**Background**

Beginners who race small drones at home and in sports halls need an aircraft that can hit walls and people without harm, and that shows them the view from the nose. We want a palm-sized racing quadcopter with ducted rotors and a forward camera, sold with its hand transmitter. We plan 100,000 sets a year.

**Goals**

- 80 mm diagonal wheelbase.
- Thrust of at least 1.3 times the aircraft's weight at 3.7 V.
- 25 W at 3.7 V; 0.08 h (4.8 minutes) at full throttle and at least 7 minutes in a hover.
- Live picture on the pilot's own phone, with a level view ahead during fast forward flight.
- 2.4 GHz control over at least 25 m in the open. The rotors stop if the link is lost.
- Transmitter with two thumb sticks, a power switch and two index-finger buttons.
- The flight battery changes without tools. A propeller or worn motor changes without soldering.
- The aircraft's body shows two colours that can't scrape off.

**Constraints**

- Aircraft: at most 120 x 120 x 55 mm and 65 g.
- Transmitter: at most 175 x 120 x 70 mm, run on ordinary 1.5 V household cells.
- Complete set, with all cells: at most 190 g.
- Both units survive a 1.5 m drop onto a hard floor, from 0 to 40 °C.
- The transmitter's battery cover opens only with a tool and its fastener stays with it. A reversed cell makes no contact.
- Factory cost of the set: at most 15 US dollars.

# The design

**What the limits ask of each rotor**

I size for the heaviest aircraft allowed. At 65 g and 1.3 times the weight, each rotor must give 1.3 x 65 / 4 = 21 g, or 0.21 N. A 40 mm propeller needs about 1.7 W for that in ideal flow. A 31 mm one needs 40/31 as much, 2.2 W.

The motor I have in mind is an 8.5 x 20 mm coreless brushed type, rated at 1 mN m. At 26,000 rpm it delivers 0.001 x 2,723 = 2.7 W. The small propeller would have to turn 80% of that into ideal work, which rotors this small don't do. The 40 mm one needs 62%. At its rated torque the motor can turn at 31,000 rpm, so 5,000 rpm are left for a sagging cell.

Brushless motors would last longer, but each needs a three-phase bridge of six transistors: 24 in all, against four low-side ones here. The cost aim settles it for brushed motors, which makes the motor a wearing part that must come out easily. The propeller sits directly on the 1 mm shaft, with no gears.

The cell follows from the power and the time: 25 W / 3.7 V x 0.08 h = 0.54 Ah. A 550 mAh cell would have to be emptied for that; with a fifth of the charge kept back it would last 0.067 h, or 4 minutes. Keeping that fifth takes 6.6 A x 0.08 h / 0.8 = 0.66 Ah, and over a tenth more for a full cell's higher draw. I take a 750 mAh pouch of 48 x 18 x 11 mm and 18 g. It is rated at 30 C, or 22.5 A, and full throttle draws under 7 A at 3.7 V.

**Fitting a nose and a board between four ducts**

An 80 mm diagonal could be a square of 56.6 mm. The duct mouths are 44.6 mm across, so the square leaves 12.0 mm between the front pair, and a 12.8 mm camera nose would overhang them. I stretch the layout to 60 mm across and 53 mm fore and aft. That leaves 15.4 mm at the nose and still 6.6 mm between the rims of front and rear rings.

The flight board is 31 mm square. Set straight, its corners would reach 21.9 mm from the centre, into the rings, which come within 17 mm. Turned 45 degrees it clears them by over 1 mm. It sits on four rubber grommets, which keep motor vibration from the motion sensor. The frame's posts pass through the grommets, so the canopy screws seat on the posts and not on rubber.

The cell could go under the canopy, but then every change would need a screwdriver. I hang it under the frame, where it slides in from behind. Two foam pads, squeezed from 2 to 1.3 mm, press it up against roof rails, and a spring tongue reaches 0.8 mm down behind it. The straps under it stay 6.5 mm off the floor.

**One moulding that takes the crash**

A fall of 1.5 m at 65 g brings 0.065 x 9.81 x 1.5 = 1 J. Separate arms and guards would put joints where the blows land, so rings, struts, motor sockets, board posts and cradle are one frame. I choose an impact grade of PP. It bends rather than cracks in the cold, and ABS would weigh a sixth more at the same size.

At 100,000 a year injection moulding suits every rigid plastic piece. It asks for draft throughout, and for roof rails that break off above the straps so that the tool can open. The rings are 7.5 mm high with 0.9 mm walls and flare upward, which gives the air a rounded way in and lets the tool part. The blade tips run about 1.5 mm from them.

Each motor is pushed up into its socket until three keepers stop it, and these take the thrust. Three drafted lands, 8.35 mm across at the lower end and 8.2 mm at the top, grip the 8.5 mm can. A PP holder snaps over the socket from below, steadies the can's lower end and guides its leads. A soft TPE foot snaps into the holder and supports the motor.

The leads follow the inner struts to 1.25 mm pitch plugs under the board, rated at 2 A for the motor's 1.6 A. To change a motor I turn the blades clear of the canopy, pull off the propeller, unplug the leads, unsnap the holder and push the can down. The canopy stays on.

The battery's plug carries 9 A and its leads are 1.5 mm thick.

**Two colours and a level horizon**

Paint would scrape off, so the canopy is two ABS mouldings in their own colours: a hood with 1 mm walls and a body shell with 1.25 mm walls, cemented together. The shell's cheeks stand beside the camera. The lens looks up 20 degrees, so the view is level when the aircraft flies 20 degrees nose down. A Wi-Fi board sends the picture to the phone, which saves a separate receiver and screen.

**The hand unit**

Two AA cells would add about 23 g over two AAA, and the set would come to 198 g. So it is AAA, in a bay under the centre.

The transmitter's tub carries the circuit board. A one-piece top would have to step from the grips' rim at 21 mm to the centre's at 33 mm. I use two grip covers and a centre panel, each with its own level rim, at the price of eight screws from below. The stick modules, switches and contacts are bought. Domes fixed to the levers close the stick windows at every angle.

Ribs beside each plus contact let a cell's pip through and hold a flat end off. The door's screw has a neck of 1.6 mm in a 1.9 mm hole, so its 2.2 mm thread can't fall out.

**Order of work**

Foam pads and motors go into the frame first, then holders with their feet, the board, the motor plugs and the propellers. Camera and video board are glued into the hood, and the hood is cemented to the shell. The video lead is plugged in before the canopy goes down on three screws. The cell comes last.

**Against the brief**

- Wheelbase: met, 80 mm.
- Aircraft size: met, 106 x about 102 mm with the battery lead's loop, and about 47 mm high over the video board's antenna wire.
- Aircraft mass: 60 g of 65 by estimate, to be confirmed when the first mouldings are weighed.
- Thrust: 4 x 21 = 84 g, or 1.4 times the weight, by estimate; to be tested. The blades are 0.7 mm thick with round edges so that they fill well; thinner ones would drag less, and come first if the thrust falls short.
- Power: met by estimate at 3.7 V; to be measured. Four motors at 1.6 A and 0.2 A for video make 6.6 A, or 24 W. The processor's limit is higher, 8.3 A or 31 W; if full throttle turns out to draw more than 6.7 A at 3.7 V, that limit must drop to 6.7 A. A freshly charged cell draws more for a while.
- Full throttle: 0.75 x 0.8 / 6.6 = 0.091 h by estimate, with a fifth of a new cell's charge kept back. Even at a full cell's 7.3 A throughout, 0.75 x 0.8 / 7.3 = 0.082 h. A steady 8.3 A would leave 0.072 h, so this too depends on the measured draw.
- Hover: over 9 minutes at an estimated 3.7 A and 80% of the charge; to be tested.
- Live picture: to be tested. Level view: met at 20 degrees nose down.
- Range, and stopping on a lost link: to be tested. Both units have wire antennas. The cut-off for a lost link isn't in the model yet; the firmware must add it. Unplugging the cell is the only hard stop if a motor's transistor fails shorted, so a common cut-off transistor has to be added.
- Sticks, switch and buttons: met.
- Cell change without tools: met. Lifting the tongue 0.8 mm strains it by 1.5 x 1 x 0.8 / 8.1² = 1.8%, and PP bears about 4% repeatedly. Propeller and motor change without soldering: met by the layout. The motor's press force will vary widely with the moulding's tolerance and needs a test, also after hot flights; the lands' core pins are then ground to suit.
- Colours: met. A broken cheek means a new canopy, because the two pieces are cemented.
- Transmitter size: met, 154 x 104 x 59.4 mm.
- Set mass: not shown yet, 175 g of 190 by estimate. A complete set must go on the scales.
- Drops and temperature: to be tested.
- Hitting people without harm: open. The rings guard the blades only sideways; a finger can reach them from above, so strike tests must show whether grilles are needed.
- Battery cover and reversed cells: met. The ribs stop a flat end 0.5 mm short of the contact.
- Cost: not costed; a priced parts list is due before tooling. Brushed motors, four transistors and the one-piece frame serve it.

design.py (build123d, millimetres) builds the pieces and their assembly, and ends with product, the parts list, where each made piece names the folder of its shop programs. Part 1 of 3:

FILE: design.py
"""Ducted micro camera quadcopter, 80 mm wheelbase, with its 2.4 GHz transmitter."""
import functools
import math
from bisect import bisect
from itertools import accumulate

from build123d import *


UP = (Align.CENTER, Align.CENTER, Align.MIN)
DOWN = (Align.CENTER, Align.CENTER, Align.MAX)
SIDES = (-1, 1)
DRAFT = 1

# ---- Aircraft: the nose points to -y, the feet stand on z = 0
ROTOR_X, ROTOR_Y = 30, 26.5
# side in x, side in y, angle of the first blade; front right, front left, rear left, rear right
ROTORS = [(-1, -1, 3), (1, -1, 22), (1, 1, 6), (-1, 1, -7)]
RING_LOW, RING_TOP, RING_WALL = 20.5, 28, 0.9
DUCT_R, FLARE_R = 21, 22.3
RIM_R = FLARE_R + RING_WALL
RIB_W, RIB_H = 2, 2
RIB_TOP = RING_LOW + RIB_H
STRUT_W, STRUT_FLAT, STRUT_LAND, STRUT_ANGLE = 2.6, 0.9, 0.5, 60
KNEE_R, KNEE_H = 14, 1.8  # a knee under each strut
COLLAR_D, COLLAR_LOW = 10.8, 18.5
SPIGOT_D, SPIGOT_LOW, SOCKET_D, LEAD_IN = 10, 14.5, 8.4, 1.2
LAND_D = 8.35  # the circle that touches the three lands of a motor socket at their lower end
BARB_W, BARB_OUT, BARB_LOW, BARB_PEAK, BARB_TOP = 2, 0.4, 15, 16.1, 16.7  # two on each spigot, for the holder, with backs of 40 deg that let go
KEEPER_R, KEEPER_W, KEEPER_T = 3.3, 2.4, 0.7  # three over each motor
FORK_T, FORK_SQUEEZE = 1, 0.12  # forks that grip the leads
BRIDGE_X, BRIDGE_H, TAIL_BRIDGE_Y = 38, 3, 33.5
APRON_FRONT, APRON_BACK, APRON_LIP = -29.8, -24.6, 1.1
MOUNT_R, POST_D, POST_TOP, POST_PILOT = 18.4, 4.6, 24, 1.1  # flight board mounts on the usual 26 mm square, turned 45 deg
MOUNTS = [(-MOUNT_R, 0), (MOUNT_R, 0), (0, MOUNT_R), (0, -MOUNT_R)]
SIDE_RIB_L = 20  # runs into both rings
SLEEVE_D, SLEEVE_PLAY, POST_PILOT_LOW = 2.8, 0.15, 21.4  # each post goes on through its grommet, as pilot and as the screw's hard seat
PACK_L, PACK_W, PACK_H, PACK_FRONT = 48, 18, 11, -19.4  # 111848 pouch cell
PACK_TOP = RING_LOW - 0.8  # pads shut the screws off from the cell
PACK_LOW = PACK_TOP - PACK_H
RAIL_X, RAIL_W, STRAP_W, STRAP_T, STRAP_YS = 9.4, 1.1, 9, 2, (-9.5, 10)  # cradle
STRAP_TOP, RAMP_L, RAMP_H = PACK_LOW - 0.2, 2, 1.1  # a ramp on each strap leads the cell's nose onto the foam
ROOF_X, ROOF_T = 6.5, 1.6  # roof rails keep the cell's nose down; they break off over the straps, for the mould
ROOF_SPANS = [(-MOUNT_R, STRAP_YS[0] - STRAP_W / 2), (STRAP_YS[0] + STRAP_W / 2, STRAP_YS[1] - STRAP_W / 2)]
PAD_L, PAD_W, PAD_T, PAD_SQUEEZE, PAD_YS = 15, 5, 2, 0.7, [y - 0.6 for y in STRAP_YS]  # foam under the cell, squeezed 35%
PAD_LOW = PACK_LOW + PAD_SQUEEZE - PAD_T
BOARD_KEY_AT, BOARD_KEY_L, BOARD_NOTCH_R = (RAIL_X + RAIL_W / 2, -12), 2, 1.7  # the flight board goes on one way only
STOP_W, STOP_T, STOP_H = 18, 1.6, 3.6  # the cell's stop
CATCH_Y, CATCH_W, CATCH_H, CATCH_T = PACK_FRONT + PACK_L + 0.2, 5, 0.8, 1  # a spring tongue hooks behind the cell, with or without the foam

MOTOR_D, MOTOR_L, MOTOR_LOW, SHAFT_D, SHAFT_OUT = 8.5, 20, 3.3, 1, 5  # 8520 coreless motor
MOTOR_TOP = MOTOR_LOW + MOTOR_L
HOLDER_D = 11.6
HOLDER_BORE, HOLDER_WALL, HOLDER_GRIP, HOLDER_SEAT_D = SPIGOT_D, 0.8, 3.8, MOTOR_D - 0.04
ARM_W, ARM_L, SLIT_W = 4.4, 9, 1  # slits free a snap arm round each of the holder's windows
CHANNEL_R, CHANNEL_W = 6.7, 2  # way for the motor leads
FOOT_D, FOOT_H, PEG_D, PEG_BARB = 9.4, 1.5, 3, 0.35

HUB_D, HUB_LOW, HUB_TOP, HUB_WAIST, HUB_CUP_D = 5.6, 24, 31.5, 3.8, 3.9
HUB_BORE, HUB_GRIP, HUB_FLOOR = SHAFT_D - 0.03, 2, 0.7  # press fit from a ground core pin, held to 0.01: 30 N on and off; the floor seats on the shaft's end
PROP_R, BLADE_CAMBER = 20, 0.06
BLADE_T = 0.7
# radius; leading edge and trailing edge, each across the blade and above the hub's underside; thickness. 35 mm of pitch: 21 g of thrust at the rated torque and 26000 rpm
BLADE = [(2.1, 1.2, 6.3, -1.2, 1.4, 1), (4, 3.2, 6, -3, 1.2, 0.9), (7, 4.2, 5.4, -3.8, 1.2, 0.8), (11, 3.8, 4.5, -3.3, 1.2, BLADE_T), (15, 3.1, 3.6, -2.6, 1.5, BLADE_T), (19.9, 2.1, 2.9, -1.9, 1.7, BLADE_T)]

GROMMET_D, GROMMET_WAIST, GROMMET_H, GROMMET_SQUEEZE = 5.4, 4, 3, 0.4  # height as fitted
FC_SIDE, FC_T, FC_EAR_R = 31, 0.8, 3.6
FC_LOW = POST_TOP + (GROMMET_H - FC_T) / 2
FC_TOP, GROMMET_TOP = FC_LOW + FC_T, POST_TOP + GROMMET_H
SLEEVE_TOPS = [RING_TOP, RING_TOP, RING_TOP, GROMMET_TOP]  # under the hood, and under the board screw's washer
MOUNT_SCREW_L, WASHER_D = 5, 4.5  # one length for all four mounts, which ends 2.3 or more above the cell
PIN_PITCH, SOCKET_W, SOCKET_H, PLUG_HEAD = 1.25, 3.2, 4.2, 1.2  # 1.25 mm wire-to-board plugs
MOTOR_SOCKET_X, MOTOR_SOCKET_Y = 12.8, 3.9  # middle of the housing, under the board
VIDEO_SOCKET_Y, LEAD_X, LEAD_Y, AERIAL_AT = 8.9, 3.6, 13.4, (4.2, -14.2)

SKIN, SHELL_WALL = 1, 1.25  # walls of the hood and of the body shell
# y, half width, top, fullness of the section
HOOD = [(-28, 6.4, 42, 3.6), (-21, 7.2, 42.7, 3.2), (-15, 8.6, 43.3, 3), (-9, 10, 43.8, 2.5), (-2, 10.8, 44, 2.3), (5, 9.9, 42.8, 2.3), (12, 7.8, 40.4, 2.5), (18, 5.7, 37.8, 2.8), (22, 4.5, 36.2, 3), (28.5, 3.5, 35, 3)]
HOOD_END = 4.5
RIDGE = [(-9.5, 1.9, 44.1), (-2, 2.6, 44.4), (5, 2.9, 43.2), (12, 2.8, 40.8), (18, 2.6, 38.2), (22, 2.1, 36.5)]  # along the spine: y, half width, top
LUG = [(6, 5.4, 39, 2.4), (11, 5.2, 34.6, 2.4), (15, 5.2, 31.7, 2.8), (18.5, 5.2, 30.6, 3.4), (25, 4.4, 30, 3.4)]  # along x
LUG_END = 3
DECK = [(5.4, 18.4, 34.2, 2), (10.5, 14.6, 34, 2), (15, 11.4, 33.6, 2), (20, 9.4, 33, 2.2), (26, 8.6, 32.4, 2.4), (32.5, 8.2, 32, 2.4)]
DECK_ENDS = (2.5, 3)
CHEEK = [(-25.6, 9.3, 32.2, 2.2), (-23.5, 11, 34, 2.2), (-20, 13.6, 37.2, 2.2), (-16, 17.2, 40.6, 2.3), (-13, 18.6, 42, 2.4), (-5.8, 18.6, 42.4, 2.4)]
CHEEK_LOW, CHEEK_END, SEAM = 29, 5.5, 0.2
TONGUE_W, TONGUE_L, TONGUE_T, TONGUE_END = 9.6, 7.2, 1.3, 36.5
SADDLE_IN, SADDLE_OUT, SADDLE_Y, WEB_W, WEB_L = 12, 21.5, 5.5, 3.4, 3
# half a saddle: notched for the motor sockets' pins, and clear of the rings
SADDLE = [(13.8, SADDLE_Y), (SADDLE_IN, SADDLE_Y), (SADDLE_IN, SADDLE_Y + WEB_L), (SADDLE_IN + WEB_W, SADDLE_Y + WEB_L), (16.6, 6.6), (18.2, SADDLE_Y), (SADDLE_OUT, 3.5)]
SILL_FRONT, SILL_T = -22, 1.2  # each cheek's sill passes under the hood's flank and is cemented to it
LENS_Y, LENS_Z, LENS_TILT = -23.2, 36.3, 20
LENS = Plane((0, LENS_Y, LENS_Z), x_dir=(1, 0, 0), z_dir=(0, -math.cos(math.radians(LENS_TILT)), math.sin(math.radians(LENS_TILT))))
NOSE_ROUND, CHIN_HALF = 0.7, 4.4
BEZEL_D, BEZEL_T, BEZEL_RING_D, BARREL_D = 10.9, 0.35, 9.2, 7.2
NOSE_WALL, BRACKET_D, BRACKET_L, GLUE_GAP = 1.7, 9.2, 3, 0.06
BEZEL_SUNK = 0.6  # depth of the seam round the bezel
BEZEL_RIM_R = (BEZEL_D - (BEZEL_D - BRACKET_D) * BEZEL_SUNK / NOSE_WALL) / 2
HEAD_SEAT, HEAD_WELL_D, CLEAR_D = RING_TOP + 1, 3, 1.6
VENT_X, VENT_Y, VENT_L, VENT_W, ANTENNA_Y, ANTENNA_D = 2.5, -9.5, 4, 0.7, -2, 1.2
LOUVRE_YS, LOUVRE_L, LOUVRE_W = (1.5, 4, 6.5, 9, 11.5), 3.4, 1
VIDEO_W, VIDEO_L, VIDEO_T, VIDEO_Y, VIDEO_TOP, VIDEO_RIB_YS = 12, 20, 0.8, -2.8, 37, (-6, 5.25)
CAMERA_HOLDER, CAMERA_BACK, CAMERA_BOARD = 8, -8, 10
INNER_RIB_T, CAMERA_RIB_Y, CAMERA_RIB_LOW = 1.1, -18.6, 31  # two ribs flank the camera's square holder and keep the horizon level
PACK_PLUG = Location((-12, 44.4, 17), (0, 0, 36))
PACK_SOCKET_L, PACK_PLUG_HEAD, PACK_LEAD_D = 9, 5, 1.5  # wire-to-wire plug of 2.0 mm pitch

# ---- Transmitter: its own origin on the table, the pods toward +y
TX = Location((-133, 0, 0), (0, 0, -1))
WALL, PARTING, TX_SEAM = 1.6, 21, 0.2
POD_X, POD_Y, POD_R, POD_SHOULDER, POD_TOP, POD_LOW, POD_BLEND = 51, 27, 24.2, 36, 42.5, 7, 5
CAP_R = 19.8
CAP_T, CAP_SKIRT_R, CAP_SKIRT_H, CAP_KEY = 1.5, 16.8, 1.6, 2
WINDOW, WINDOW_R = 20.5, 3.5
THROAT, THROAT_R, THROAT_LOW, THROAT_TOP = 19.4, 6.4, 10.8, 13.8  # under its rim the window's corners close in on the dome; heights above the pivot
GRIP_TOP, GRIP_SLOPE = 39, 5.5  # height of the grip's top at y = 0, and its fall toward the hand
# the right grip's outline: seven points of the outer side, the end face's middle, two at the tip, four of the inner side
GRIP_FOOT = [(70.4, 22), (70.2, 2), (69, -15), (67.2, -28), (62.6, -38.2), (54.4, -46.6), (44, -52), (32, -52.6), (19.4, -50.4), (18.2, -48), (31.6, -37.3), (34.2, -16.5), (30.8, 5), (33, 22)]
GRIP_WAIST = [(69.9, 22), (69.6, 2), (68.3, -15), (66.4, -27.8), (61.6, -37.4), (53.4, -44.6), (43.4, -48.8), (32, -50), (19.7, -50), (18.5, -48.1), (31.8, -37.4), (34.5, -16.5), (31.2, 5), (33.4, 22)]
GRIP_CROWN = [(61.5, 22), (61, 2), (60, -15), (58.4, -26.6), (55.2, -35), (50, -42), (43, -46.4), (32, -48), (21.2, -49.4), (20.4, -48.3), (33.6, -38), (37.6, -16.5), (34.6, 5), (36.6, 22)]
GRIP_ROUND = [1, 1, 1, 1, 1, 0.7, 0, 0, 0.3, 1, 1, 1, 1, 1]  # from waist to crown: 1 a quarter ellipse, 0 straight
WAIST_DROP = 5.5
TRAY = [(PARTING, 1, 1), (17, 0.97, 0.96), (11, 0.88, 0.88), (8, 0.74, 0.81)]  # height, share of the grip's width and length
TRAY_ANCHOR = (45, 22)
TRAY_RIM = [*GRIP_FOOT[:11], (28, -16.5), *GRIP_FOOT[12:]]  # opens into the drum
DRUM_FRONT, DRUM_BACK, DRUM_X, DRUM_FRONT_SIDE, DRUM_BACK_SIDE = -52.2, 14.9, 38, -32.5, -1.5
DRUM_TOP = 33
DRUM_KNEE, DRUM_CHAMFER = 8.5, 6.5
PANEL_SEAM = [(19.2, -48.2), (32.1, -37.5)]  # the grip's tip at the height of the drum's rim
PANEL_EDGE, PANEL_TOP, PANEL_BORDER = 34, 35.6, 6
LEDGE, LEDGE_Z = [(25.5, 13), (29, -17.5), (26.8, -45)], 35  # the panel steps down along each grip
SHIELD_TOP, SHIELD_BEVEL, SHIELD_STEP_Y = 38, 2.8, -15
SHIELD = [(0, 6.5), (23.4, 2.4), (17.8, -13), (15.4, -33), (0, -43.8)]  # crown, corner, waist, hip, tip
LAMP_Y, LAMP_D, SWITCH_Y, SWITCH_TRAVEL = 1.5, 3, -30.5, 2
SLIDER_W, SLIDER_L, SLIDER_TOP = 3, 5, 40.2
BUTTON_ANGLE, BUTTON_W, BUTTON_TOP, BUTTON_R, BUTTON_BACK, BUTTON_FLANGE, BUTTON_TRAVEL = 35, 13, 34, 28.2, 20.2, 1, 0.5
BUTTON_LIP, BUTTON_WALL, GUIDE_X, GUIDE_R, GUIDE_T = 1.2, 1.2, 5.6, 18.2, 1.1  # the key's flange runs in slotted ribs of both shells
BUTTON_SPARE = 0.3  # the key bottoms on its switch; the slots end this much further in, and take a blow
# Right-angle 6 mm tact switch, PTS645V pattern: its pins' place from the pod's axis, the stem's height, and from the pins its back, face, tip and bracket
TACT_R, TACT_UP, TACT_BACK, TACT_FACE, TACT_TIP, TACT_TAIL = 20.3, 4, -0.86, 2.59, 3.15, -4.2
TACT_W, TACT_STEM_D, TACT_TRAVEL = 7.5, 3.5, 0.45  # it clicks at 0.25
PIVOT_Z, STICK_SWING, DOME_R, DOME_GAP, DOME_WALL, DOME_ANGLE = 31, 25, 15.9, 0.5, 1.2, 81
LEVER_D, LEVER_FLATS, LEVER_SEAT, LEVER_L, SHANK_L, KNOB_CORE_D = 4, 3, 8.2, 12, 4.6, 2
KNOB_LOW, KNOB_FOOT_D, KNOB_D, KNOB_CONE, KNOB_RIM, KNOB_H, KNOB_RIBS = 16.8, 5, 12.2, 8.2, 2.2, 11.6, 12
PCB_LOW, PCB_T = 22, 1.6
PCB_TOP = PCB_LOW + PCB_T
BUTTON = Location((POD_X, POD_Y, 0), (0, 0, BUTTON_ANGLE))
PCB_TONGUE = [(19.4, -7), (19.4, -3.8), (21.8, -3.8), (21.8, 3.8), (19.4, 3.8), (19.4, 7.8)]  # carries the tact switch into the key; along and across the key
PCB_FRONT, PCB_BACK = -20, -2  # where the board passes into a grip
PCB_HALF = [(14, -36), (24, PCB_FRONT), (55, PCB_FRONT), (55, 7), (67, 19), *(tuple((BUTTON * Location(p)).position)[:2] for p in PCB_TONGUE),
            (46, 44.5), (38, 34), (38, PCB_BACK), (25, PCB_BACK), (12, 4.5)]
PCB_SCREWS = [(s * x, y) for s in SIDES for x, y in ((44, 11), (52, 40.5), (17, -17))]
LEG_HOLE_D, STICK_LEGS, SWITCH_LEGS = 1.5, (12.65, 10), 8.2  # the frames of the stick modules and of the slide switch are soldered through the board
POD_BOSS_R, POD_BOSS_ANGLE = 19.7, 135
GRIP_SCREWS = [(50, -35), (60, 0), (POD_X + POD_BOSS_R * math.cos(math.radians(POD_BOSS_ANGLE)), POD_Y + POD_BOSS_R * math.sin(math.radians(POD_BOSS_ANGLE)))]
PANEL_SCREWS = [(0, -41.5), (0, 7.6)]
SHELL_SCREWS = [(s * x, y) for s in SIDES for x, y in GRIP_SCREWS] + PANEL_SCREWS
BOSS_D, BOSS_LOW, PILOT_D, PILOT_L, WELL_D, TX_CLEAR_D = 4.4, PARTING - 0.8, 1.7, 7, 4.6, 2.4
BAY_L, BAY_W, BAY_H, BAY_Y, BAY_WALL = 50, 22, 12.6, -20, 1.4  # for two IEC LR03 (AAA) cells
CELL_L, CELL_D, CELL_PITCH, CELL_Z = 44.3, 10.3, 10.8, 7.2
CONTACT_T, TAB_W, CONTACT_X = 0.5, 3, BAY_L / 2 - 0.2
PIP_H, PLUS_W = 0.6, 4.2  # the plus contacts
KEY_RIB_GAP, KEY_RIB_W, KEY_RIB_PROUD, KEY_RIB_LOW = 4.6, 1.2, 0.5, 5.2  # ribs beside each plus contact keep a reversed cell's flat end off it
MARK_X, MARK_L, MARK_W, MARK_DEEP = 11, 5, 1, 0.3  # plus and minus in the bay's roof
DOOR_T, DOOR_L, DOOR_W, DOOR_SCREW_Y, DOOR_TONGUE_W = 1.5, 53, 25, -4, 12
DOOR_SCREW_L, DOOR_HEAD_D, DOOR_NECK_D, DOOR_NECK_L, DOOR_HOLE_D = 12, 3.8, 1.6, 7, 1.9  # driven through the door once; undone, its neck runs in a hole that its thread can't fall through
SCOOP_Y, SCOOP_W, SCOOP_L, SCOOP_DEEP = -0.2, 6, 2.4, 2.3  # for a nail under the door's ear
SUPPLY_SOCKET_AT, TX_AERIAL_AT = (-28, -15), (8, -28)


def polar(r, angle, x=0.0, y=0.0):
    return x + r * math.cos(math.radians(angle)), y + r * math.sin(math.radians(angle))


def lean(height, angle=DRAFT):
    return height * math.tan(math.radians(angle))


def cone(x, y, z0, z1, d0, d1):
    """An upright pin, boss or hole from diameter d0 at z0 to d1 at z1."""
    foot = Plane((x, y, z0))
    return Solid.make_cylinder(d0 / 2, z1 - z0, foot) if d0 == d1 else Solid.make_cone(d0 / 2, d1 / 2, z1 - z0, foot)


def turned(*profile):
    """A part of revolution from its half section, given as (radius, height)."""
    with BuildPart() as part:
        with BuildSketch(Plane.XZ):
            Polygon(*profile, align=None)
        revolve()
    return part.part


def block(x, y, z0, z1, width, length, corner, draft=DRAFT):
    """A block with round corners, of that width and length at z0, which narrows by the draft toward z1."""
    less = lean(abs(z1 - z0), draft)
    with BuildPart() as drafted:
        for z, d in ((z0, 0), (z1, less)):
            with BuildSketch(Plane((x, y, z))):
                RectangleRounded(width - 2 * d, length - 2 * d, corner - d)
        loft(ruled=True)
    return drafted.part


def prism(outline, x0, x1):
    """A bar from x0 to x1 whose section is given as (y, z)."""
    with BuildPart() as bar:
        with BuildSketch(Plane.YZ.offset(x0)):
            Polygon(*outline, align=None)
        extrude(amount=x1 - x0, dir=(1, 0, 0))
    return bar.part


def both_sides(shape):
    return [shape, shape.mirror(Plane.YZ)]


# ---- Sculpted shells of the canopy
def arch(y, half, top, n, base, skirt):
    """A section across y that stands on base and leans in by the draft. n: 2 an ellipse, 4 nearly square."""
    high, slope = top - base, min(lean(top - base, 2), 0.6 * half)
    turns = [k * math.pi / 400 for k in range(401)]
    rise = [math.sin(t) ** (2 / n) if 0 < k < 400 else 0 for k, t in enumerate(turns)]
    fine = [Vector((half - slope * r) * math.copysign(abs(math.cos(t)) ** (2 / n), math.cos(t)), y, base + high * r) for t, r in zip(turns, rise)]
    run = [0, *accumulate((b - a).length for a, b in zip(fine, fine[1:]))]
    spots = [(bisect(run, s := run[-1] * k / 12) - 1, s) for k in range(1, 12)]
    points = [fine[0], *(fine[i] + (fine[i + 1] - fine[i]) * ((s - run[i]) / (run[i + 1] - run[i])) for i, s in spots), fine[-1]]
    ways = [Vector(-slope, 0, way * high).normalized() * (run[-1] / 12) for way in (1, -1)]
    corners = [fine[-1], *([fine[-1] - (0, 0, skirt), fine[0] - (0, 0, skirt)] if skirt else []), fine[0]]
    return Wire([Edge.make_spline(points, ways, parameters=list(range(13)), scale=False), *(Edge.make_line(a, b) for a, b in zip(corners, corners[1:]))])


def evened(rows, count=24):
    """Rows at even steps, on curves that pass through the given ones and never overshoot them."""
    steps = [math.hypot(b[0] - a[0], max(abs(b[1] - a[1]), abs(b[2] - a[2]))) for a, b in zip(rows, rows[1:])]
    rates = [[(v - u) / h for u, v in zip(a, b)] for a, b, h in zip(rows, rows[1:], steps)]
    slopes = [rates[0], *([2 * p * q / (p + q) if p * q > 0 else 0 for p, q in zip(a, b)] for a, b in zip(rates, rates[1:])), rates[-1]]
    out = []
    for i in range(count):
        s, k = i * sum(steps) / (count - 1), 0
        while k < len(steps) - 1 and s > steps[k]:
            s, k = s - steps[k], k + 1
        t, h = s / steps[k], steps[k]
        out.append([(1 + 2 * t) * (1 - t) ** 2 * a + t * (1 - t) ** 2 * h * p + t * t * (3 - 2 * t) * b + t * t * (t - 1) * h * q for a, b, p, q in zip(rows[k], rows[k + 1], slopes[k], slopes[k + 1])])
    return out


def laid(rows, base, wall, start, end):
    """The rows of a face that lies wall inside the outer one, its ends domed over start and end."""
    slope = lambda k, i: (rows[min(k + 1, len(rows) - 1)][i] - rows[max(k - 1, 0)][i]) / (rows[min(k + 1, len(rows) - 1)][0] - rows[max(k - 1, 0)][0])
    rows = [(r[0], r[1] - wall * math.hypot(1, slope(k, 1)), r[2] - wall * math.hypot(1, slope(k, 2)), r[3]) for k, r in enumerate(rows)]
    for way, depth in ((1, start), (-1, end)):
        if depth:
            (y, half, top, n), *rest = rows[::way]
            dome = [(y + way * (wall + (depth - wall) * (1 - math.sqrt(1 - f * f))), half * f, base + (top - base) * f, n) for f in (0.15, 0.3, 0.45, 0.6, 0.7, 0.8, 0.87, 0.93, 0.97, 1)]
            rows = (dome + rest)[::way]
    return evened(rows)


def hump(rows, base, wall=0.0, start=0.0, end=0.0, skirt=0.0):
    return Solid.make_loft([arch(*r, base, skirt) for r in laid(rows, base, wall, start, end)])


@functools.cache
def hood_body(wall=0.0):
    """The hood's spine, or what lies wall inside it."""
    with BuildPart() as spine:
        add(hump(HOOD, RING_TOP, wall, end=HOOD_END, skirt=2 * wall))
        split(bisect_by=LENS.offset(-NOSE_WALL * wall / SKIN), keep=Keep.BOTTOM)
        if not wall:
            fillet(spine.faces().sort_by(Axis.Y)[0].edges().sort_by(Axis.Z)[1:], NOSE_ROUND)
    return spine.part


@functools.cache
def hood_well(gap):
    """The hood's footprint, gap wider, carried up with draft: the body shell's opening."""
    wires = []
    for z in (RING_TOP - 4, HOOD[4][2] + 2):
        more = gap + lean(z - RING_TOP)
        side = [(half + more, y, z) for y, half, *_ in [(HOOD[0][0] - 3, HOOD[0][1] - 0.1), *HOOD[:-1]]] + [(HOOD[-1][1] * 0.86 + more, HOOD[-1][0] - HOOD_END / 2 + more / 3, z)]
        points = [*side, (0, HOOD[-1][0] + more, z), *[(-x, y, z) for x, y, z in side[::-1]]]
        wires.append(Wire([Edge.make_spline([Vector(p) for p in points]), Edge.make_line(points[-1], points[0])]))
    return Solid.make_loft(wires, ruled=True)


# ---- Pieces of the aircraft
def duct_section(inside, outside):
    """Half a section of a guard ring between two offsets from its inner face; from the axis if inside is None."""
    with BuildSketch(Plane.XZ) as section:
        with BuildLine():
            ends = []
            for more in (inside, outside):
                if more is None:
                    Line((0, RING_LOW), (0, RING_TOP))
                    ends.append((0, 0))
                else:
                    Line((DUCT_R + more, RING_LOW), (DUCT_R + more, RIB_TOP))
                    TangentArc((DUCT_R + more, RIB_TOP), (FLARE_R + more, RING_TOP), tangent=polar(1, 90 - 2 * DRAFT))
                    ends.append((DUCT_R + more, FLARE_R + more))
            Line((ends[0][0], RING_LOW), (ends[1][0], RING_LOW))
            Line((ends[0][1], RING_TOP), (ends[1][1], RING_TOP))
        make_face()
    return section.sketch


def rotor_places(z=0.0):
    return [Location((sx * ROTOR_X, sy * ROTOR_Y, z)) for sx, sy, _ in ROTORS]


def strut_planes(sx, sy):
    """For each strut of a ring, a plane across it at the collar, or at the ring if the rotor turns clockwise: y is up, and x the way that the rotor turns."""
    planes = []
    for k in range(3):
        angle = 90 - 90 * sx + 2 * STRUT_ANGLE * k
        hand = sx * sy
        start = COLLAR_D / 2 - 0.6 if hand > 0 else DUCT_R + RING_WALL / 2
        out = Vector(*polar(1, angle))
        planes.append(Plane((*polar(start, angle, sx * ROTOR_X, sy * ROTOR_Y), RING_LOW), x_dir=Vector(0, 0, hand).cross(out), z_dir=out * hand))
    return planes


STRUT_L = DUCT_R + RING_WALL / 2 - COLLAR_D / 2 + 0.6


def frame_ribs(top):
    """The ribs between the rings, carried up to top: cross ribs, tail bridge, cradle rails, and the root of the cell's stop."""
    bars = [*((x, y, RIB_W, SIDE_RIB_L) for x, y in MOUNTS[:2]), *((x, y, 2 * (RAIL_X + RAIL_W), RIB_W) for x, y in (*MOUNTS[2:], (0, TAIL_BRIDGE_Y))),
            *((s * (RAIL_X + RAIL_W / 2), 0, RAIL_W, 2 * MOUNT_R) for s in SIDES), (0, PACK_FRONT - STOP_T / 2, STOP_W, STOP_T + 0.1)]
    return [block(x, y, RING_LOW, top, width, length, 0.2, -0.6 * DRAFT) for x, y, width, length in bars]


def board_posts(top):
    return [cone(x, y, RING_LOW, top, POST_D, POST_D + 2 * lean(top - RING_LOW, 0.6 * DRAFT)) for x, y in MOUNTS]


def post_sleeve(top):
    """The part of a post that passes through its grommet, with a lead-in."""
    r = SLEEVE_D / 2 - lean(top - POST_TOP, 0.6 * DRAFT)
    return turned((0, POST_TOP), (SLEEVE_D / 2, POST_TOP), (r, top - 0.4), (r - 0.2, top), (0, top))


def post_pilot(top):
    """Pilot hole for a 1.4 mm thread-forming screw, with a lead-in."""
    r = POST_PILOT / 2
    return turned((0, POST_PILOT_LOW), (r - lean(top - POST_PILOT_LOW, 0.6 * DRAFT), POST_PILOT_LOW), (r, top - 0.3), (r + 0.2, top), (0, top))


def roof_rails():
    """Ledges over the cell, each with a ramp at its rear end."""
    top = PACK_TOP + ROOF_T
    rails = [prism([(front, PACK_TOP), (rear - RAMP_L, PACK_TOP), (rear, RING_LOW), (rear, top), (front, top)], ROOF_X, RAIL_X + RAIL_W / 2) for front, rear in ROOF_SPANS]
    return [side for rail in rails for side in both_sides(rail)]


def strap_ramps():
    """What the ramps take off the straps' rear edges."""
    half = RAIL_X - lean(RING_LOW - STRAP_TOP)
    return [prism([(rear - RAMP_L, STRAP_TOP), (rear, STRAP_TOP - RAMP_H), (rear, STRAP_TOP)], -half, half) for rear in (y + STRAP_W / 2 for y in STRAP_YS)]


CATCH_END = CATCH_Y + 0.6 + RAMP_L
CATCH = [(MOUNT_R, PACK_TOP), (CATCH_Y, PACK_TOP), (CATCH_Y + 0.05, PACK_TOP - CATCH_H), (CATCH_Y + 0.6, PACK_TOP - CATCH_H), (CATCH_END, PACK_TOP + 0.4), (CATCH_END, PACK_TOP + CATCH_T), (MOUNT_R, PACK_TOP + CATCH_T)]


def cradle_room():
    with BuildSketch(Plane.XZ) as room:
        half = RAIL_X - lean(RING_LOW - STRAP_TOP)
        Polygon((-RAIL_X, RING_LOW), (-half, STRAP_TOP), (half, STRAP_TOP), (RAIL_X, RING_LOW), (RAIL_X, RIB_TOP), (-RAIL_X, RIB_TOP), align=None)
    return room.sketch


APRON = [(APRON_FRONT, RING_LOW), (APRON_FRONT + 2.6, RING_LOW), (APRON_BACK, RING_TOP - 0.5), (APRON_BACK, RING_TOP), (APRON_BACK - 1, RING_TOP),
         (APRON_FRONT + APRON_LIP + 0.6, RING_LOW + 1.1), (APRON_FRONT + APRON_LIP, RIB_TOP), (APRON_FRONT, RIB_TOP)]
APRON_HALF = 9.2


def channel_angle(sx, sy):
    """A ring's inner strut, which the motor's leads follow."""
    return -sy * (90 + sx * (90 - STRUT_ANGLE))


def socket_place(sx, sy, z=0.0):
    """At a motor, with x along the inner strut."""
    return Location((sx * ROTOR_X, sy * ROTOR_Y, z), (0, 0, channel_angle(sx, sy)))


def barb_ways():
    """Slots through a motor socket's collar, over its two barbs."""
    with BuildPart() as ways:
        add(block(0, 0, BARB_PEAK, RIB_TOP, BARB_W, COLLAR_D + 1, 0.1, -1.5 * DRAFT))
        add(cone(0, 0, BARB_PEAK, RIB_TOP, SPIGOT_D - 0.08, SPIGOT_D - 0.08 - 2 * lean(RIB_TOP - BARB_PEAK, 0.6 * DRAFT)), mode=Mode.SUBTRACT)
    return ways.solids()


def motor_bore():
    """Drafted socket with a land under each keeper that grips the can from the lead-in up."""
    mouth, start = SOCKET_D / 2 + lean(MOTOR_TOP - SPIGOT_LOW, 0.6 * DRAFT), SPIGOT_LOW + LEAD_IN
    with BuildPart() as bore:
        for z, r in ((SPIGOT_LOW, mouth + 0.15), (start, LAND_D / 2), (MOTOR_TOP, LAND_D / 2 - lean(MOTOR_TOP - start, 0.6 * DRAFT))):
            with BuildSketch(Plane.XY.offset(z)):
                RegularPolygon(r, 3, major_radius=False, rotation=STRUT_ANGLE)
        loft(ruled=True)
        add(turned((0, SPIGOT_LOW), (mouth + 0.1, SPIGOT_LOW), (mouth, SPIGOT_LOW + 0.4), (SOCKET_D / 2, MOTOR_TOP), (0, MOTOR_TOP)), mode=Mode.INTERSECT)
    return bore.part


def fork(x, y, root, tip, gap, length):
    """Two prongs that grip a lead which runs along y."""
    return [block(x + s * (gap + FORK_T) / 2, y, root, tip, FORK_T, length, 0.2, 0.6 * DRAFT) for s in SIDES]


MOTOR_LEAD_D, MOTOR_LEAD_PITCH = 0.6, 0.64
SPIGOT_TAPER = lean(COLLAR_LOW - SPIGOT_LOW - LEAD_IN, 0.6 * DRAFT)


@functools.cache
def motor_socket(hand):
    """Collar with three keepers that take the thrust, barbed spigot for the holder, knees, and the fork for the leads."""
    with BuildPart() as barbs:
        add(turned((0, BARB_LOW), (SPIGOT_D / 2 - 0.1, BARB_LOW), (SPIGOT_D / 2 + BARB_OUT, BARB_PEAK - 0.2), (SPIGOT_D / 2 + BARB_OUT, BARB_PEAK), (SPIGOT_D / 2 - 0.1, BARB_TOP), (0, BARB_TOP)))
        Box(BARB_W - 0.1, 2 * COLLAR_D, 2 * RING_TOP, mode=Mode.INTERSECT)
    with BuildPart() as knee:
        aside = hand * (STRUT_W - STRUT_FLAT) / 2
        with BuildSketch(Plane.XZ.offset(aside)):
            Polygon((SOCKET_D / 2, RING_LOW), (SOCKET_D / 2, RING_LOW - KNEE_H), (COLLAR_D / 2 + 1, RING_LOW - KNEE_H), (KNEE_R, RING_LOW), align=None)
        extrude(amount=STRUT_FLAT, both=True)
        add(block(0, -aside, RING_LOW, RING_LOW - KNEE_H, 3 * KNEE_R, STRUT_FLAT, 0.2), mode=Mode.INTERSECT)
    with BuildPart() as socket:
        add(turned((0, SPIGOT_LOW), (SPIGOT_D / 2 - 0.1, SPIGOT_LOW), (SPIGOT_D / 2 - SPIGOT_TAPER, SPIGOT_LOW + LEAD_IN), (SPIGOT_D / 2, COLLAR_LOW),
                   (COLLAR_D / 2 - lean(RIB_TOP - COLLAR_LOW), COLLAR_LOW), (COLLAR_D / 2, RIB_TOP), (0, RIB_TOP)))
        add(barb_ways(), mode=Mode.SUBTRACT)
        add(barbs.part)
        with PolarLocations(0, 3):
            add(knee.part)
            add(block((KEEPER_R + COLLAR_D / 2 - 0.2) / 2, 0, RIB_TOP, MOTOR_TOP + KEEPER_T, COLLAR_D / 2 - 0.2 - KEEPER_R, KEEPER_W, 0.3))
        add(motor_bore(), mode=Mode.SUBTRACT)
    prongs = fork(-hand * MOTOR_LEAD_PITCH / 2, DUCT_R + RING_WALL / 2, RING_LOW, RING_LOW - 1.5, 2 * MOTOR_LEAD_D - FORK_SQUEEZE, RING_WALL - 0.15)
    return Compound([*socket.solids(), *(prong.rotate(Axis.Z, -90) for prong in prongs)])


def pad_pockets():
    return [block(0, y, PAD_LOW, STRAP_TOP, PAD_L + 0.2, PAD_W + 0.2, 0.2, -DRAFT) for y in PAD_YS]


@functools.cache
def make_frame():
    """One PP moulding: four flared guard rings, vane struts, motor sockets, board posts and the cell's cradle."""
    with BuildPart() as rim:
        Cone(RIM_R + lean(RING_TOP), RIM_R, RING_TOP, align=UP)
    with BuildPart() as ring:
        revolve(duct_section(0, RING_WALL))
    with BuildPart() as duct:
        revolve(duct_section(None, RING_WALL / 2))
    with BuildPart() as gussets:  # the ribs rise to the rim under each ring's flare
        add(frame_ribs(RING_TOP))
        add(both_sides(block(RAIL_X - 0.5, 1.5 - MOUNT_R, RING_LOW, RING_TOP, 1.5, 3, 0.2, -0.6 * DRAFT)))
        add(block(0, (APRON_FRONT + APRON_BACK) / 2, RING_LOW, RING_TOP, 2 * APRON_HALF, APRON_BACK - APRON_FRONT, 0.2, -0.6 * DRAFT))
        add(Compound([rim.part.moved(p) for p in rotor_places()]), mode=Mode.INTERSECT)
    with BuildPart() as frame:
        add(frame_ribs(RIB_TOP))
        with BuildSketch(Plane.YZ):  # apron under the nose
            Polygon(*APRON, align=None)
        extrude(amount=APRON_HALF, both=True)
        add(gussets.part)
        with Locations(*[(s * BRIDGE_X, 0, RING_TOP) for s in SIDES]):
            Box(RING_WALL, 14, BRIDGE_H, align=DOWN)
        with Locations(*rotor_places()):
            add(duct.part, mode=Mode.SUBTRACT)
            add(ring.part)
        for sx, sy, _ in ROTORS:  # struts lean like the blades above them
            with BuildSketch(*strut_planes(sx, sy)):
                half = STRUT_W / 2
                Polygon((-half, 0), (STRUT_FLAT - half, 0), (half, RIB_H - STRUT_LAND), (half, RIB_H), (half - STRUT_FLAT, RIB_H), (-half, STRUT_LAND), align=None)
            extrude(amount=STRUT_L)
        add([part.moved(socket_place(sx, sy)) for sx, sy, _ in ROTORS for part in motor_socket(sx * sy).solids()])
        with BuildSketch(Plane.XY.offset(RING_LOW)):  # cradle straps
            with Locations(*[(0, y) for y in STRAP_YS]):
                Rectangle(2 * (RAIL_X + RAIL_W), STRAP_W)
        extrude(amount=STRAP_TOP - STRAP_T - RING_LOW, taper=1.5 * DRAFT)
        extrude(cradle_room(), STRAP_YS[1] + STRAP_W / 2, both=True, mode=Mode.SUBTRACT)
        add([*pad_pockets(), *strap_ramps()], mode=Mode.SUBTRACT)
        add(roof_rails())
        add(block(*BOARD_KEY_AT, RIB_TOP, FC_TOP + 0.3, RAIL_W, BOARD_KEY_L, 0.4))
        for s in SIDES:
            add(fork(s * LEAD_X, TAIL_BRIDGE_Y, RIB_TOP, FC_LOW, PACK_LEAD_D - 2 * FORK_SQUEEZE, RIB_W - 0.2))
        add(block(0, PACK_FRONT - STOP_T / 2, RING_LOW, RING_LOW - STOP_H, STOP_W, STOP_T, 0.2))
        add(prism(CATCH, -CATCH_W / 2, CATCH_W / 2))
        add(board_posts(POST_TOP))
        for x, y in MOUNTS[2:]:  # pads over the cell
            add([cone(x, y, PACK_TOP, RING_LOW, POST_D - 0.1, POST_D), block(x, y, RING_LOW, PACK_TOP, 0.8 * PACK_W, RIB_W, 0.2)])
        for (x, y), top in zip(MOUNTS, SLEEVE_TOPS):
            add(post_sleeve(top).moved(Location((x, y))))
            add(post_pilot(top).moved(Location((x, y))), mode=Mode.SUBTRACT)
    return frame.part


HOLDER_H = COLLAR_LOW - FOOT_H


def holder_window(side, reach):
    """Where a barb of the frame catches."""
    low, top = BARB_LOW - 0.2 - FOOT_H, BARB_TOP - 0.1 - FOOT_H
    return block(0, 0, 0, reach, BARB_W + 0.4, top - low, 0.2, 0).moved(Location((0, side * (HOLDER_BORE / 2 - 0.3), (low + top) / 2), (-90 * side, 0, 0)))


def holder_slits(side, reach):
    """The two slits beside a window."""
    return [Solid.make_box(SLIT_W, reach, ARM_L, Plane((s * (ARM_W + SLIT_W) / 2 - SLIT_W / 2, min(side, 0) * reach, HOLDER_H - ARM_L))) for s in SIDES]


@functools.cache
def make_holder():
    """Cup that snaps over the frame's spigot and steadies the motor's lower end, with a channel for the leads toward +x."""
    seat, reach = SPIGOT_LOW + LEAD_IN - FOOT_H, CHANNEL_R + HOLDER_WALL
    with BuildPart() as holder:
        add(cone(0, 0, 0, HOLDER_H, HOLDER_D - 2 * lean(HOLDER_H), HOLDER_D))
        add(block(reach / 2, 0, HOLDER_H, 0, reach, CHANNEL_W + 2 * HOLDER_WALL, 1.1))
        chamfer(holder.edges().group_by(Axis.Z)[0], 0.3)
        low, high = HOLDER_SEAT_D / 2, HOLDER_BORE / 2  # seats on the motor's rear cap and on the frame's spigot
        add(turned((0, HOLDER_WALL), (low - 0.05, HOLDER_WALL), (low, MOTOR_LOW - FOOT_H), (low, HOLDER_GRIP), (high - lean(seat), HOLDER_GRIP + 3), (high - SPIGOT_TAPER, seat),
                   (high, HOLDER_H - 0.5), (high + 0.2, HOLDER_H), (0, HOLDER_H)), mode=Mode.SUBTRACT)
        with BuildSketch(Plane.XY.offset(HOLDER_H)):
            with Locations((CHANNEL_R / 2, 0)):
                RectangleRounded(CHANNEL_R, CHANNEL_W, 0.5)
        extrude(amount=HOLDER_WALL - HOLDER_H, taper=DRAFT, mode=Mode.SUBTRACT)
        Cylinder(PEG_D / 2, HOLDER_WALL, align=UP, mode=Mode.SUBTRACT)
        for s in SIDES:
            add([holder_window(s, 2 * HOLDER_WALL), *holder_slits(s, HOLDER_D)], mode=Mode.SUBTRACT)
    return holder.part


@functools.cache
def make_foot():
    """Soft pad; its barbed peg snaps through the holder's floor and holds the motor up against the keepers."""
    with BuildPart() as foot:
        Cylinder(FOOT_D / 2, FOOT_H, align=UP)
        fillet(foot.edges().sort_by(Axis.Z)[0], 0.7)
        Cylinder(PEG_D / 2, FOOT_H + HOLDER_WALL, align=UP)
        add(cone(0, 0, FOOT_H + HOLDER_WALL, MOTOR_LOW, PEG_D + 2 * PEG_BARB, PEG_D - 0.4))
    return foot.part


@functools.cache
def make_cell_pad():
    """Self-adhesive foam (acrylic adhesive for polyolefins) that presses the cell up against the roof rails."""
    with BuildPart() as pad:
        Box(PAD_L, PAD_W, PAD_T, align=UP)
    return pad.part


def blade_line(row, side=0):
    """Three points of a blade section, from the trailing to the leading edge's round: its upper face (side 1), lower face (-1) or camber line (0)."""
    r, lead_y, lead_z, trail_y, trail_z, thick = row
    wide, rise, points = lead_y - trail_y, lead_z - trail_z, []
    end = thick / 2 / math.hypot(wide, rise)
    for u in (end, 0.5, 1 - end):
        normal = Vector(0, -rise / wide - 4 * BLADE_CAMBER * (1 - 2 * u), 1).normalized()
        points.append(Vector(r, trail_y + wide * u, trail_z + rise * u + 4 * BLADE_CAMBER * wide * u * (1 - u)) + normal * (side * thick / 2))
    return points


def blade_section(row):
    upper, lower = blade_line(row, 1), blade_line(row, -1)
    edge = lambda a, b: Edge.make_three_point_arc(a, (a + b + (a - b).cross(Vector(1, 0, 0))) / 2, b)
    return Wire([Edge.make_spline(upper), edge(upper[-1], lower[-1]), Edge.make_spline(lower[::-1]), edge(lower[0], upper[0])])


@functools.cache
def make_propeller_ccw():
    """Three-blade 40 mm propeller that turns anticlockwise, seen from above."""
    height, shaft_end = HUB_TOP - HUB_LOW, MOTOR_LOW + MOTOR_L + SHAFT_OUT - HUB_LOW
    with BuildPart() as propeller:
        add([cone(0, 0, 0, HUB_WAIST, HUB_D - 2 * lean(HUB_WAIST, 0.6), HUB_D), cone(0, 0, HUB_WAIST, height, HUB_D, HUB_D - 2 * lean(height - HUB_WAIST, 0.6))])
        with PolarLocations(0, 3):
            add(Solid.make_loft([blade_section(row) for row in BLADE]))
        add(cone(0, 0, shaft_end + HUB_FLOOR, height, HUB_CUP_D - 0.2, HUB_CUP_D), mode=Mode.SUBTRACT)
        guide, grip = SHAFT_D / 2 + 0.01, HUB_BORE / 2  # blind bore: lead-in, guide and press fit
        add(turned((0, 0), (guide + 0.3, 0), (guide, 0.3), (guide, shaft_end - HUB_GRIP - 0.2), (grip, shaft_end - HUB_GRIP), (grip, shaft_end), (0, shaft_end)), mode=Mode.SUBTRACT)
    return propeller.part


@functools.cache
def make_propeller_cw():
    with BuildPart() as propeller:
        add(make_propeller_ccw())
        mirror(about=Plane.XZ, mode=Mode.REPLACE)
    return propeller.part


def lug_bodies(wall=0.0):
    rows = LUG if not wall else [*LUG[:2], (LUG[2][0] + 0.5, *LUG[2][1:])]
    lug = hump(rows, RING_TOP, wall, end=LUG_END, skirt=1.5 * wall)
    return [lug.rotate(Axis.Z, s * 90) for s in SIDES]


def nose_seat(reach=0.2):
    """The bezel's conical seat, carried on by reach outside the nose."""
    across = lambda z: BEZEL_D + 2 * GLUE_GAP + z * (BEZEL_D - BRACKET_D) / NOSE_WALL
    return cone(0, 0, -NOSE_WALL - 0.2, reach, across(-NOSE_WALL - 0.2), across(reach)).moved(LENS.location)


def hood_ridge():
    """Raised strip along the spine, from the step between the vents to the tail screw."""
    wires = []
    for y, half, top in RIDGE:
        left, right, feet = (-half, y, top - 0.3), (half, y, top - 0.3), [(s * (half + 0.7), y, top - 3) for s in (1, -1)]
        wires.append(Wire([Edge.make_three_point_arc(left, (0, y, top), right), *(Edge.make_line(a, b) for a, b in zip([right, *feet], [*feet, left]))]))
    return Solid.make_loft(wires)


def sill_relief():
    """Where the hood's rim stands on the cheeks' sills."""
    return prism([(SILL_FRONT - SEAM, RING_TOP - 1), (-SADDLE_Y, RING_TOP - 1), (-SADDLE_Y, RING_TOP + SILL_T), (SILL_FRONT - SEAM, RING_TOP + SILL_T)], -SADDLE_IN, SADDLE_IN)


def chin_bevels():
    """The nose's lower corners are cut back to the height of the sills."""
    with BuildPart() as bevels:
        with BuildSketch(Plane.XZ.offset(-SILL_FRONT)):
            Polygon((CHIN_HALF, RING_TOP), (SADDLE_IN, RING_TOP), (SADDLE_IN, RING_TOP + SILL_T), (CHIN_HALF + 0.8, RING_TOP + SILL_T), align=None)
            mirror(about=Plane.YZ)
        extrude(amount=SILL_FRONT - HOOD[0][0], dir=(0, -1, 0))
    return bevels.solids()


def sleeve_hole(x, y):
    """Where the canopy is piloted on a post's sleeve."""
    r = (SLEEVE_D + SLEEVE_PLAY) / 2
    return turned((0, GROMMET_TOP), (r + 0.3, GROMMET_TOP), (r, GROMMET_TOP + 0.3), (r, RING_TOP), (0, RING_TOP)).moved(Location((x, y)))


@functools.cache
def make_hood():
    """Green hood: spine with its ridge and vents, nose for the camera, two side lugs, and a tail tongue that hooks under the body shell."""
    roof, seat_low = HOOD[4][2], VIDEO_TOP - VIDEO_T
    with BuildPart() as inner:  # tail screw boss, the video board's ribs, seat and end stop, and the camera's ribs
        add(cone(0, MOUNT_R, GROMMET_TOP, roof, HEAD_WELL_D + 1.8, HEAD_WELL_D + 1.8 + 2 * lean(roof - GROMMET_TOP)))
        add([block(0, y, seat_low, roof, 2 * VIDEO_W, INNER_RIB_T, 0.2, -0.6 * DRAFT) for y in VIDEO_RIB_YS])
        add(block(0, VIDEO_Y + (VIDEO_L + INNER_RIB_T) / 2 + GLUE_GAP, seat_low, roof, LOUVRE_L, INNER_RIB_T, 0.2, -0.6 * DRAFT))
        add(block(0, VIDEO_Y, VIDEO_TOP, seat_low, VIDEO_W + 2 * GLUE_GAP, VIDEO_L, 0.2, -15), mode=Mode.SUBTRACT)
        for s in SIDES:
            add(block(s * (CAMERA_HOLDER + 0.15), CAMERA_RIB_Y, CAMERA_RIB_LOW, roof, CAMERA_HOLDER, INNER_RIB_T, 0.4, -0.6 * DRAFT))
    with BuildPart() as hood:
        add(hood_body())
        add(hood_ridge())
        add(lug_bodies())
        with BuildSketch(Plane.XY.offset(RING_TOP)):
            with Locations((0, TONGUE_END - TONGUE_L / 2)):
                RectangleRounded(TONGUE_W, TONGUE_L, 3.5)
            with Locations((0, TONGUE_END - TONGUE_L)):
                Rectangle(4, 6)
        extrude(amount=TONGUE_T)
        add(hood_body(SKIN), mode=Mode.SUBTRACT)
        add(lug_bodies(SKIN), mode=Mode.SUBTRACT)
        add(inner.part & hood_body(0.6 * SKIN))
        with Locations(*[(x, y, HEAD_SEAT) for x, y in MOUNTS[:3]]):
            Cone(HEAD_WELL_D / 2, HEAD_WELL_D / 2 + lean(12), 12, align=UP, mode=Mode.SUBTRACT)
            Cylinder(CLEAR_D / 2, 3, align=DOWN, mode=Mode.SUBTRACT)
        add(sleeve_hole(*MOUNTS[2]), mode=Mode.SUBTRACT)
        add([nose_seat(), sill_relief(), *chin_bevels()], mode=Mode.SUBTRACT)
        with BuildSketch(Plane.XY.offset(VIDEO_TOP + 1)):  # vents, louvres and the antenna's hole
            with Locations(*[(s * VENT_X, VENT_Y) for s in SIDES]):
                SlotOverall(VENT_L, VENT_W, rotation=90)
            with Locations(*[(0, y) for y in LOUVRE_YS]):
                SlotOverall(LOUVRE_L, LOUVRE_W)
            with Locations((0, ANTENNA_Y)):
                Circle(ANTENNA_D / 2)
        extrude(amount=8, mode=Mode.SUBTRACT)
    return hood.part


@functools.cache
def cheek_room(wall):
    return hump(CHEEK[1:], CHEEK_LOW, wall, start=2, end=CHEEK_END, skirt=3) - hood_well(SEAM + wall)


@functools.cache
def deck_room(wall):
    return hump(DECK, RING_TOP, wall, *DECK_ENDS, skirt=2) - hood_well(SEAM + wall)


def tongue_notch():
    """Way for the hood's tongue, wider and higher toward the front, where the tongue swings in."""
    front, knee, top, wide = HOOD[-2][0] - 1, HOOD[-1][0], RING_TOP + TONGUE_T + SEAM, TONGUE_W + 2 * SEAM
    with BuildPart() as notch:
        add(prism([(knee - 1, RING_TOP - 1), (TONGUE_END, RING_TOP - 1), (TONGUE_END, top), (knee - 1, top)], -wide / 2, wide / 2))
        add(block(0, (front + knee) / 2, RING_TOP - 1, top + 0.3, wide + 2 * SHELL_WALL + 0.2, knee - front, 0.3))
    return notch.part


def cheek_sills():
    """Strips under the hood's flanks and the cheeks' inner walls, from the webs to the nose."""
    rear = -SADDLE_Y - SEAM
    with BuildPart() as sills:
        add(prism([(SILL_FRONT, RING_TOP), (rear, RING_TOP), (rear, RING_TOP + SILL_T), (SILL_FRONT, RING_TOP + SILL_T)], -SADDLE_OUT, SADDLE_OUT))
        add(hood_well(SEAM + SHELL_WALL), mode=Mode.INTERSECT)
        add(hood_well(-SKIN - SEAM), mode=Mode.SUBTRACT)
    return sills.solids()

@functools.cache
def make_body_shell():
    """Blue shell: the deck over the board's rear and two cheeks that guard the camera, cemented to the hood along its sills and saddles."""
    with BuildPart() as shell:
        add(hump(DECK, RING_TOP, 0, *DECK_ENDS))
        add(hump(CHEEK, CHEEK_LOW, end=CHEEK_END))
        with BuildSketch(Plane.XY.offset(GROMMET_TOP)):  # saddles
            Polygon(*[(x, -y) for x, y in SADDLE], *SADDLE[::-1], align=None)
            mirror(about=Plane.YZ)
        extrude(amount=RING_TOP - GROMMET_TOP)
        add([sleeve_hole(x, y) for x, y in MOUNTS[:2]], mode=Mode.SUBTRACT)
        with BuildSketch(Plane.XY.offset(RING_TOP)):  # webs
            Polygon(*SADDLE[5:0:-1], align=None)
            mirror(about=Plane.YZ)
            mirror(about=Plane.XZ)
        extrude(amount=2, dir=(0, 0, 1))
        add(hood_well(SEAM), mode=Mode.SUBTRACT)
        add([*deck_room(SHELL_WALL).solids(), *cheek_room(SHELL_WALL).solids()], mode=Mode.SUBTRACT)
        add(tongue_notch(), mode=Mode.SUBTRACT)
        add(cheek_sills())
    return shell.part


@functools.cache
def make_camera_bracket():
    """Bezel that carries the camera in the nose; z is the line of sight."""
    with BuildPart() as bracket:
        with BuildSketch(Plane.XZ):
            bore = BARREL_D / 2 + GLUE_GAP
            Polygon((bore + 0.2, -BRACKET_L), (BRACKET_D / 2 - 0.1, -BRACKET_L), (BRACKET_D / 2, -NOSE_WALL), (BEZEL_RIM_R, -BEZEL_SUNK), (BEZEL_RIM_R, BEZEL_T),
                    (BEZEL_RING_D / 2, BEZEL_T), (BEZEL_RING_D / 2 - 0.3, 0.8), (bore, 0.8), (bore, 0.3 - BRACKET_L), align=None)
        revolve()
    return bracket.part


@functools.cache
def make_flight_board():
    with BuildPart() as board:
        with BuildSketch() as outline:
            Rectangle(FC_SIDE, FC_SIDE, rotation=45)
            with Locations(*MOUNTS):
                Circle(FC_EAR_R)
            fillet([v for v in outline.vertices() if min(abs(v.X), abs(v.Y)) > 1], 1.5)
            with Locations(*MOUNTS):
                Circle(GROMMET_WAIST / 2, mode=Mode.SUBTRACT)
            with Locations(BOARD_KEY_AT):
                Circle(BOARD_NOTCH_R, mode=Mode.SUBTRACT)
        extrude(amount=FC_T)
    return board.part


# ---- Bodies of the transmitter
def inset(points, d):
    """An outline that runs clockwise, moved inward by d."""
    out = []
    for before, here, after in zip(points[-1:] + points[:-1], points, points[1:] + points[:1]):
        a, b = (Vector(*here) - Vector(*before)).normalized(), (Vector(*after) - Vector(*here)).normalized()
        inward = Vector(a.Y + b.Y, -a.X - b.X) / (1 + a.dot(b))
        out.append((here[0] + d * inward.X, here[1] + d * inward.Y))
    return out


def grip_wire(points, z, wall=0.0, slope=0.0):
    """A level of the grip; a level inside the wall has no blunt tip."""
    p = [Vector(x, y, z + lean(y, slope)) for x, y in (inset(points[:8] + points[9:], wall) if wall else points)]
    return Wire([Edge.make_spline(p[:7]), Edge.make_spline(p[6:9]), *(Edge.make_line(a, b) for a, b in zip(p[8:], p[9:] + p[:1]))])


@functools.cache
def grip_body(wall=0.0):
    """The right grip, or what lies wall inside it: a drafted skirt and a rounded shoulder."""
    levels = []
    for angle in (0, 20, 40, 60, 80):
        up, over = (f(math.radians(angle)) / f(math.radians(80)) for f in (math.sin, lambda a: 1 - math.cos(a)))
        shares = [k * over + (1 - k) * up for k in GRIP_ROUND]
        points = [(x0 + (x1 - x0) * t, y0 + (y1 - y0) * t) for (x0, y0), (x1, y1), t in zip(GRIP_WAIST, GRIP_CROWN, shares)]
        levels.append(grip_wire(points, GRIP_TOP - WAIST_DROP + (WAIST_DROP - wall) * up, wall, GRIP_SLOPE))
    return Solid.make_loft([grip_wire(GRIP_FOOT, PARTING - wall, wall), levels[0]], ruled=True).fuse(Solid.make_loft(levels))


@functools.cache
def pod_body(wall=0.0):
    with BuildPart() as pod:
        with BuildSketch(Plane.XZ):
            with BuildLine():
                r, top = POD_R - wall, POD_TOP - wall * (CAP_T + WALL) / WALL
                shoulder, crown = (r - lean(POD_SHOULDER - PARTING), POD_SHOULDER - wall / 4), (CAP_R + 0.7, top)
                Polyline(crown, (0, top), (0, PARTING - wall), (r + lean(wall), PARTING - wall), shoulder)
                RadiusArc(shoulder, crown, -22)
            make_face()
        revolve()
    return pod.part.moved(Location((POD_X, POD_Y, 0)))


@functools.cache
def tray_body(wall=0.0):
    """The lower shell under the right grip and pod."""
    ax, ay = TRAY_ANCHOR
    heights = [PARTING + wall, TRAY[1][0] + wall / 2, TRAY[2][0] + wall * 0.7, TRAY[3][0] + wall]
    levels = [grip_wire([(ax + (x - ax) * sx, ay + (y - ay) * sy) for x, y in TRAY_RIM], z, wall * share) for z, (_, sx, sy), share in zip(heights, TRAY, (1, 1, 0.8, 0.5))]
    trough = Solid.make_loft(levels, ruled=True)
    if wall:  # the room keeps clear of the drum's front wall
        tip, bend = (Vector(*p) for p in TRAY_RIM[9:11])
        along = (bend - tip).normalized()
        with BuildPart() as rib:
            with BuildSketch(Plane(tip.add((0, 0, PARTING + 2 * WALL)), x_dir=along)):
                Rectangle(2 * (bend - tip).length + 6, wall + 20, align=(Align.CENTER, Align.MIN))
            extrude(amount=-PARTING, taper=-DRAFT)
        trough = trough.cut(rib.part.translate(along.cross(Vector(0, 0, wall))))
    with BuildPart() as tray:
        with BuildSketch(Plane.XZ) as section:
            r = POD_R - wall
            Polygon((0, POD_LOW + wall), (r - lean(PARTING - POD_LOW, 3), POD_LOW + wall), (r + lean(wall, 3), PARTING + wall), (0, PARTING + wall), align=None)
            fillet(section.vertices().group_by(Axis.Y)[0].sort_by(Axis.X)[-1], 4 - wall)
        revolve()
    return tray.part.moved(Location((POD_X, POD_Y, 0))).fuse(trough)


def drum_wire(z, less):
    x = DRUM_X - less
    front, back = DRUM_FRONT_SIDE + 0.3 * less, DRUM_BACK_SIDE - 0.4 * less
    return Wire([Edge.make_three_point_arc((-x, front, z), (0, DRUM_FRONT + less, z), (x, front, z)), Edge.make_line((x, front, z), (x, back, z)),
                 Edge.make_three_point_arc((x, back, z), (0, DRUM_BACK - less, z), (-x, back, z)), Edge.make_line((-x, back, z), (-x, front, z))])


@functools.cache
def drum_body(wall=0.0):
    slim = lean(DRUM_TOP - DRUM_KNEE)
    return Solid.make_loft([drum_wire(wall, DRUM_CHAMFER + slim + wall / 2), drum_wire(DRUM_KNEE + wall / 3, slim + wall), drum_wire(DRUM_TOP + wall, wall)], ruled=True)


@functools.cache
def grip_shadow(low=PARTING):
    """Where the right grip stands above its rim, or above the drum's, with its seam: the drum's wall and the panel end here."""
    levels, outline = [], GRIP_FOOT if low == PARTING else GRIP_WAIST[:9] + PANEL_SEAM + GRIP_WAIST[11:]
    for z in (low, POD_TOP):
        seam = [Vector(x, y, z) for x, y in inset(outline, -TX_SEAM - lean(z - low, 0.6 * DRAFT))[9:]]
        levels.append(Wire.make_polygon([seam[0] + (0, -10, 0), *seam, Vector(2 * POD_X, seam[-1].Y, z), Vector(2 * POD_X, seam[0].Y - 10, z)]))
    return Solid.make_loft(levels, ruled=True)


def tip_shadow():
    """Behind the grip's tip the drum's wall ends square."""
    x, y = GRIP_FOOT[9]
    return block(x + 10, y + 4, PARTING, POD_TOP, 20, 12, 0.5, -DRAFT)


def boss(x, y, low, top):
    return cone(x, y, low, top, BOSS_D, BOSS_D + 2 * lean(top - low, 0.6))


def pilot(x, y, mouth, way, depth=PILOT_L):
    """Pilot hole for a 2.2 mm thread-forming screw."""
    end = PILOT_D - 2 * lean(depth, 0.6 * DRAFT)
    return cone(x, y, mouth, mouth + depth, PILOT_D, end) if way > 0 else cone(x, y, mouth - depth, mouth, end, PILOT_D)


def button_guides(face, root, way, play=0.0):
    """Two ribs of the right pod that end at face, each slotted for the key's flange."""
    back, front, floor, mouth = BUTTON_BACK - BUTTON_TRAVEL - BUTTON_SPARE, BUTTON_BACK + BUTTON_FLANGE + play, face + way * BUTTON_LIP, face + way * 0.3
    with BuildPart() as guides:
        add([block((GUIDE_R + POD_R) / 2, s * GUIDE_X, face, root, POD_R - GUIDE_R, GUIDE_T, 0.2, -0.6 * DRAFT) for s in SIDES])
        with BuildSketch(Plane.XZ):
            Polygon((back - 0.3, face), (back, mouth), (back, floor), (front, floor), (front, mouth), (front + 0.3, face), align=None)
        extrude(amount=BUTTON_W, both=True, mode=Mode.SUBTRACT)
    return guides.part.moved(BUTTON)


def grip_notches():
    """Openings in the grip's rim: one for the board, one for the shoulder button."""
    front, back, half = PCB_FRONT, PCB_BACK, BUTTON_W / 2 - 0.6
    with BuildPart() as notches:
        with BuildSketch(Plane.YZ.offset(DRUM_X + 1)):
            Polygon((front - 2, PARTING - 1), (back + 2, PARTING - 1), (back + 1, PCB_TOP + 4), (front - 1, PCB_TOP + 4), align=None)
        extrude(amount=-10)
        with BuildSketch(Plane(BUTTON * Plane.YZ.offset(BUTTON_BACK).location)):
            Polygon((-half - 0.3, PARTING - 1), (half + 0.3, PARTING - 1), (half, BUTTON_TOP + 0.2), (-half, BUTTON_TOP + 0.2), align=None)
        extrude(amount=6)
    return notches.solids()
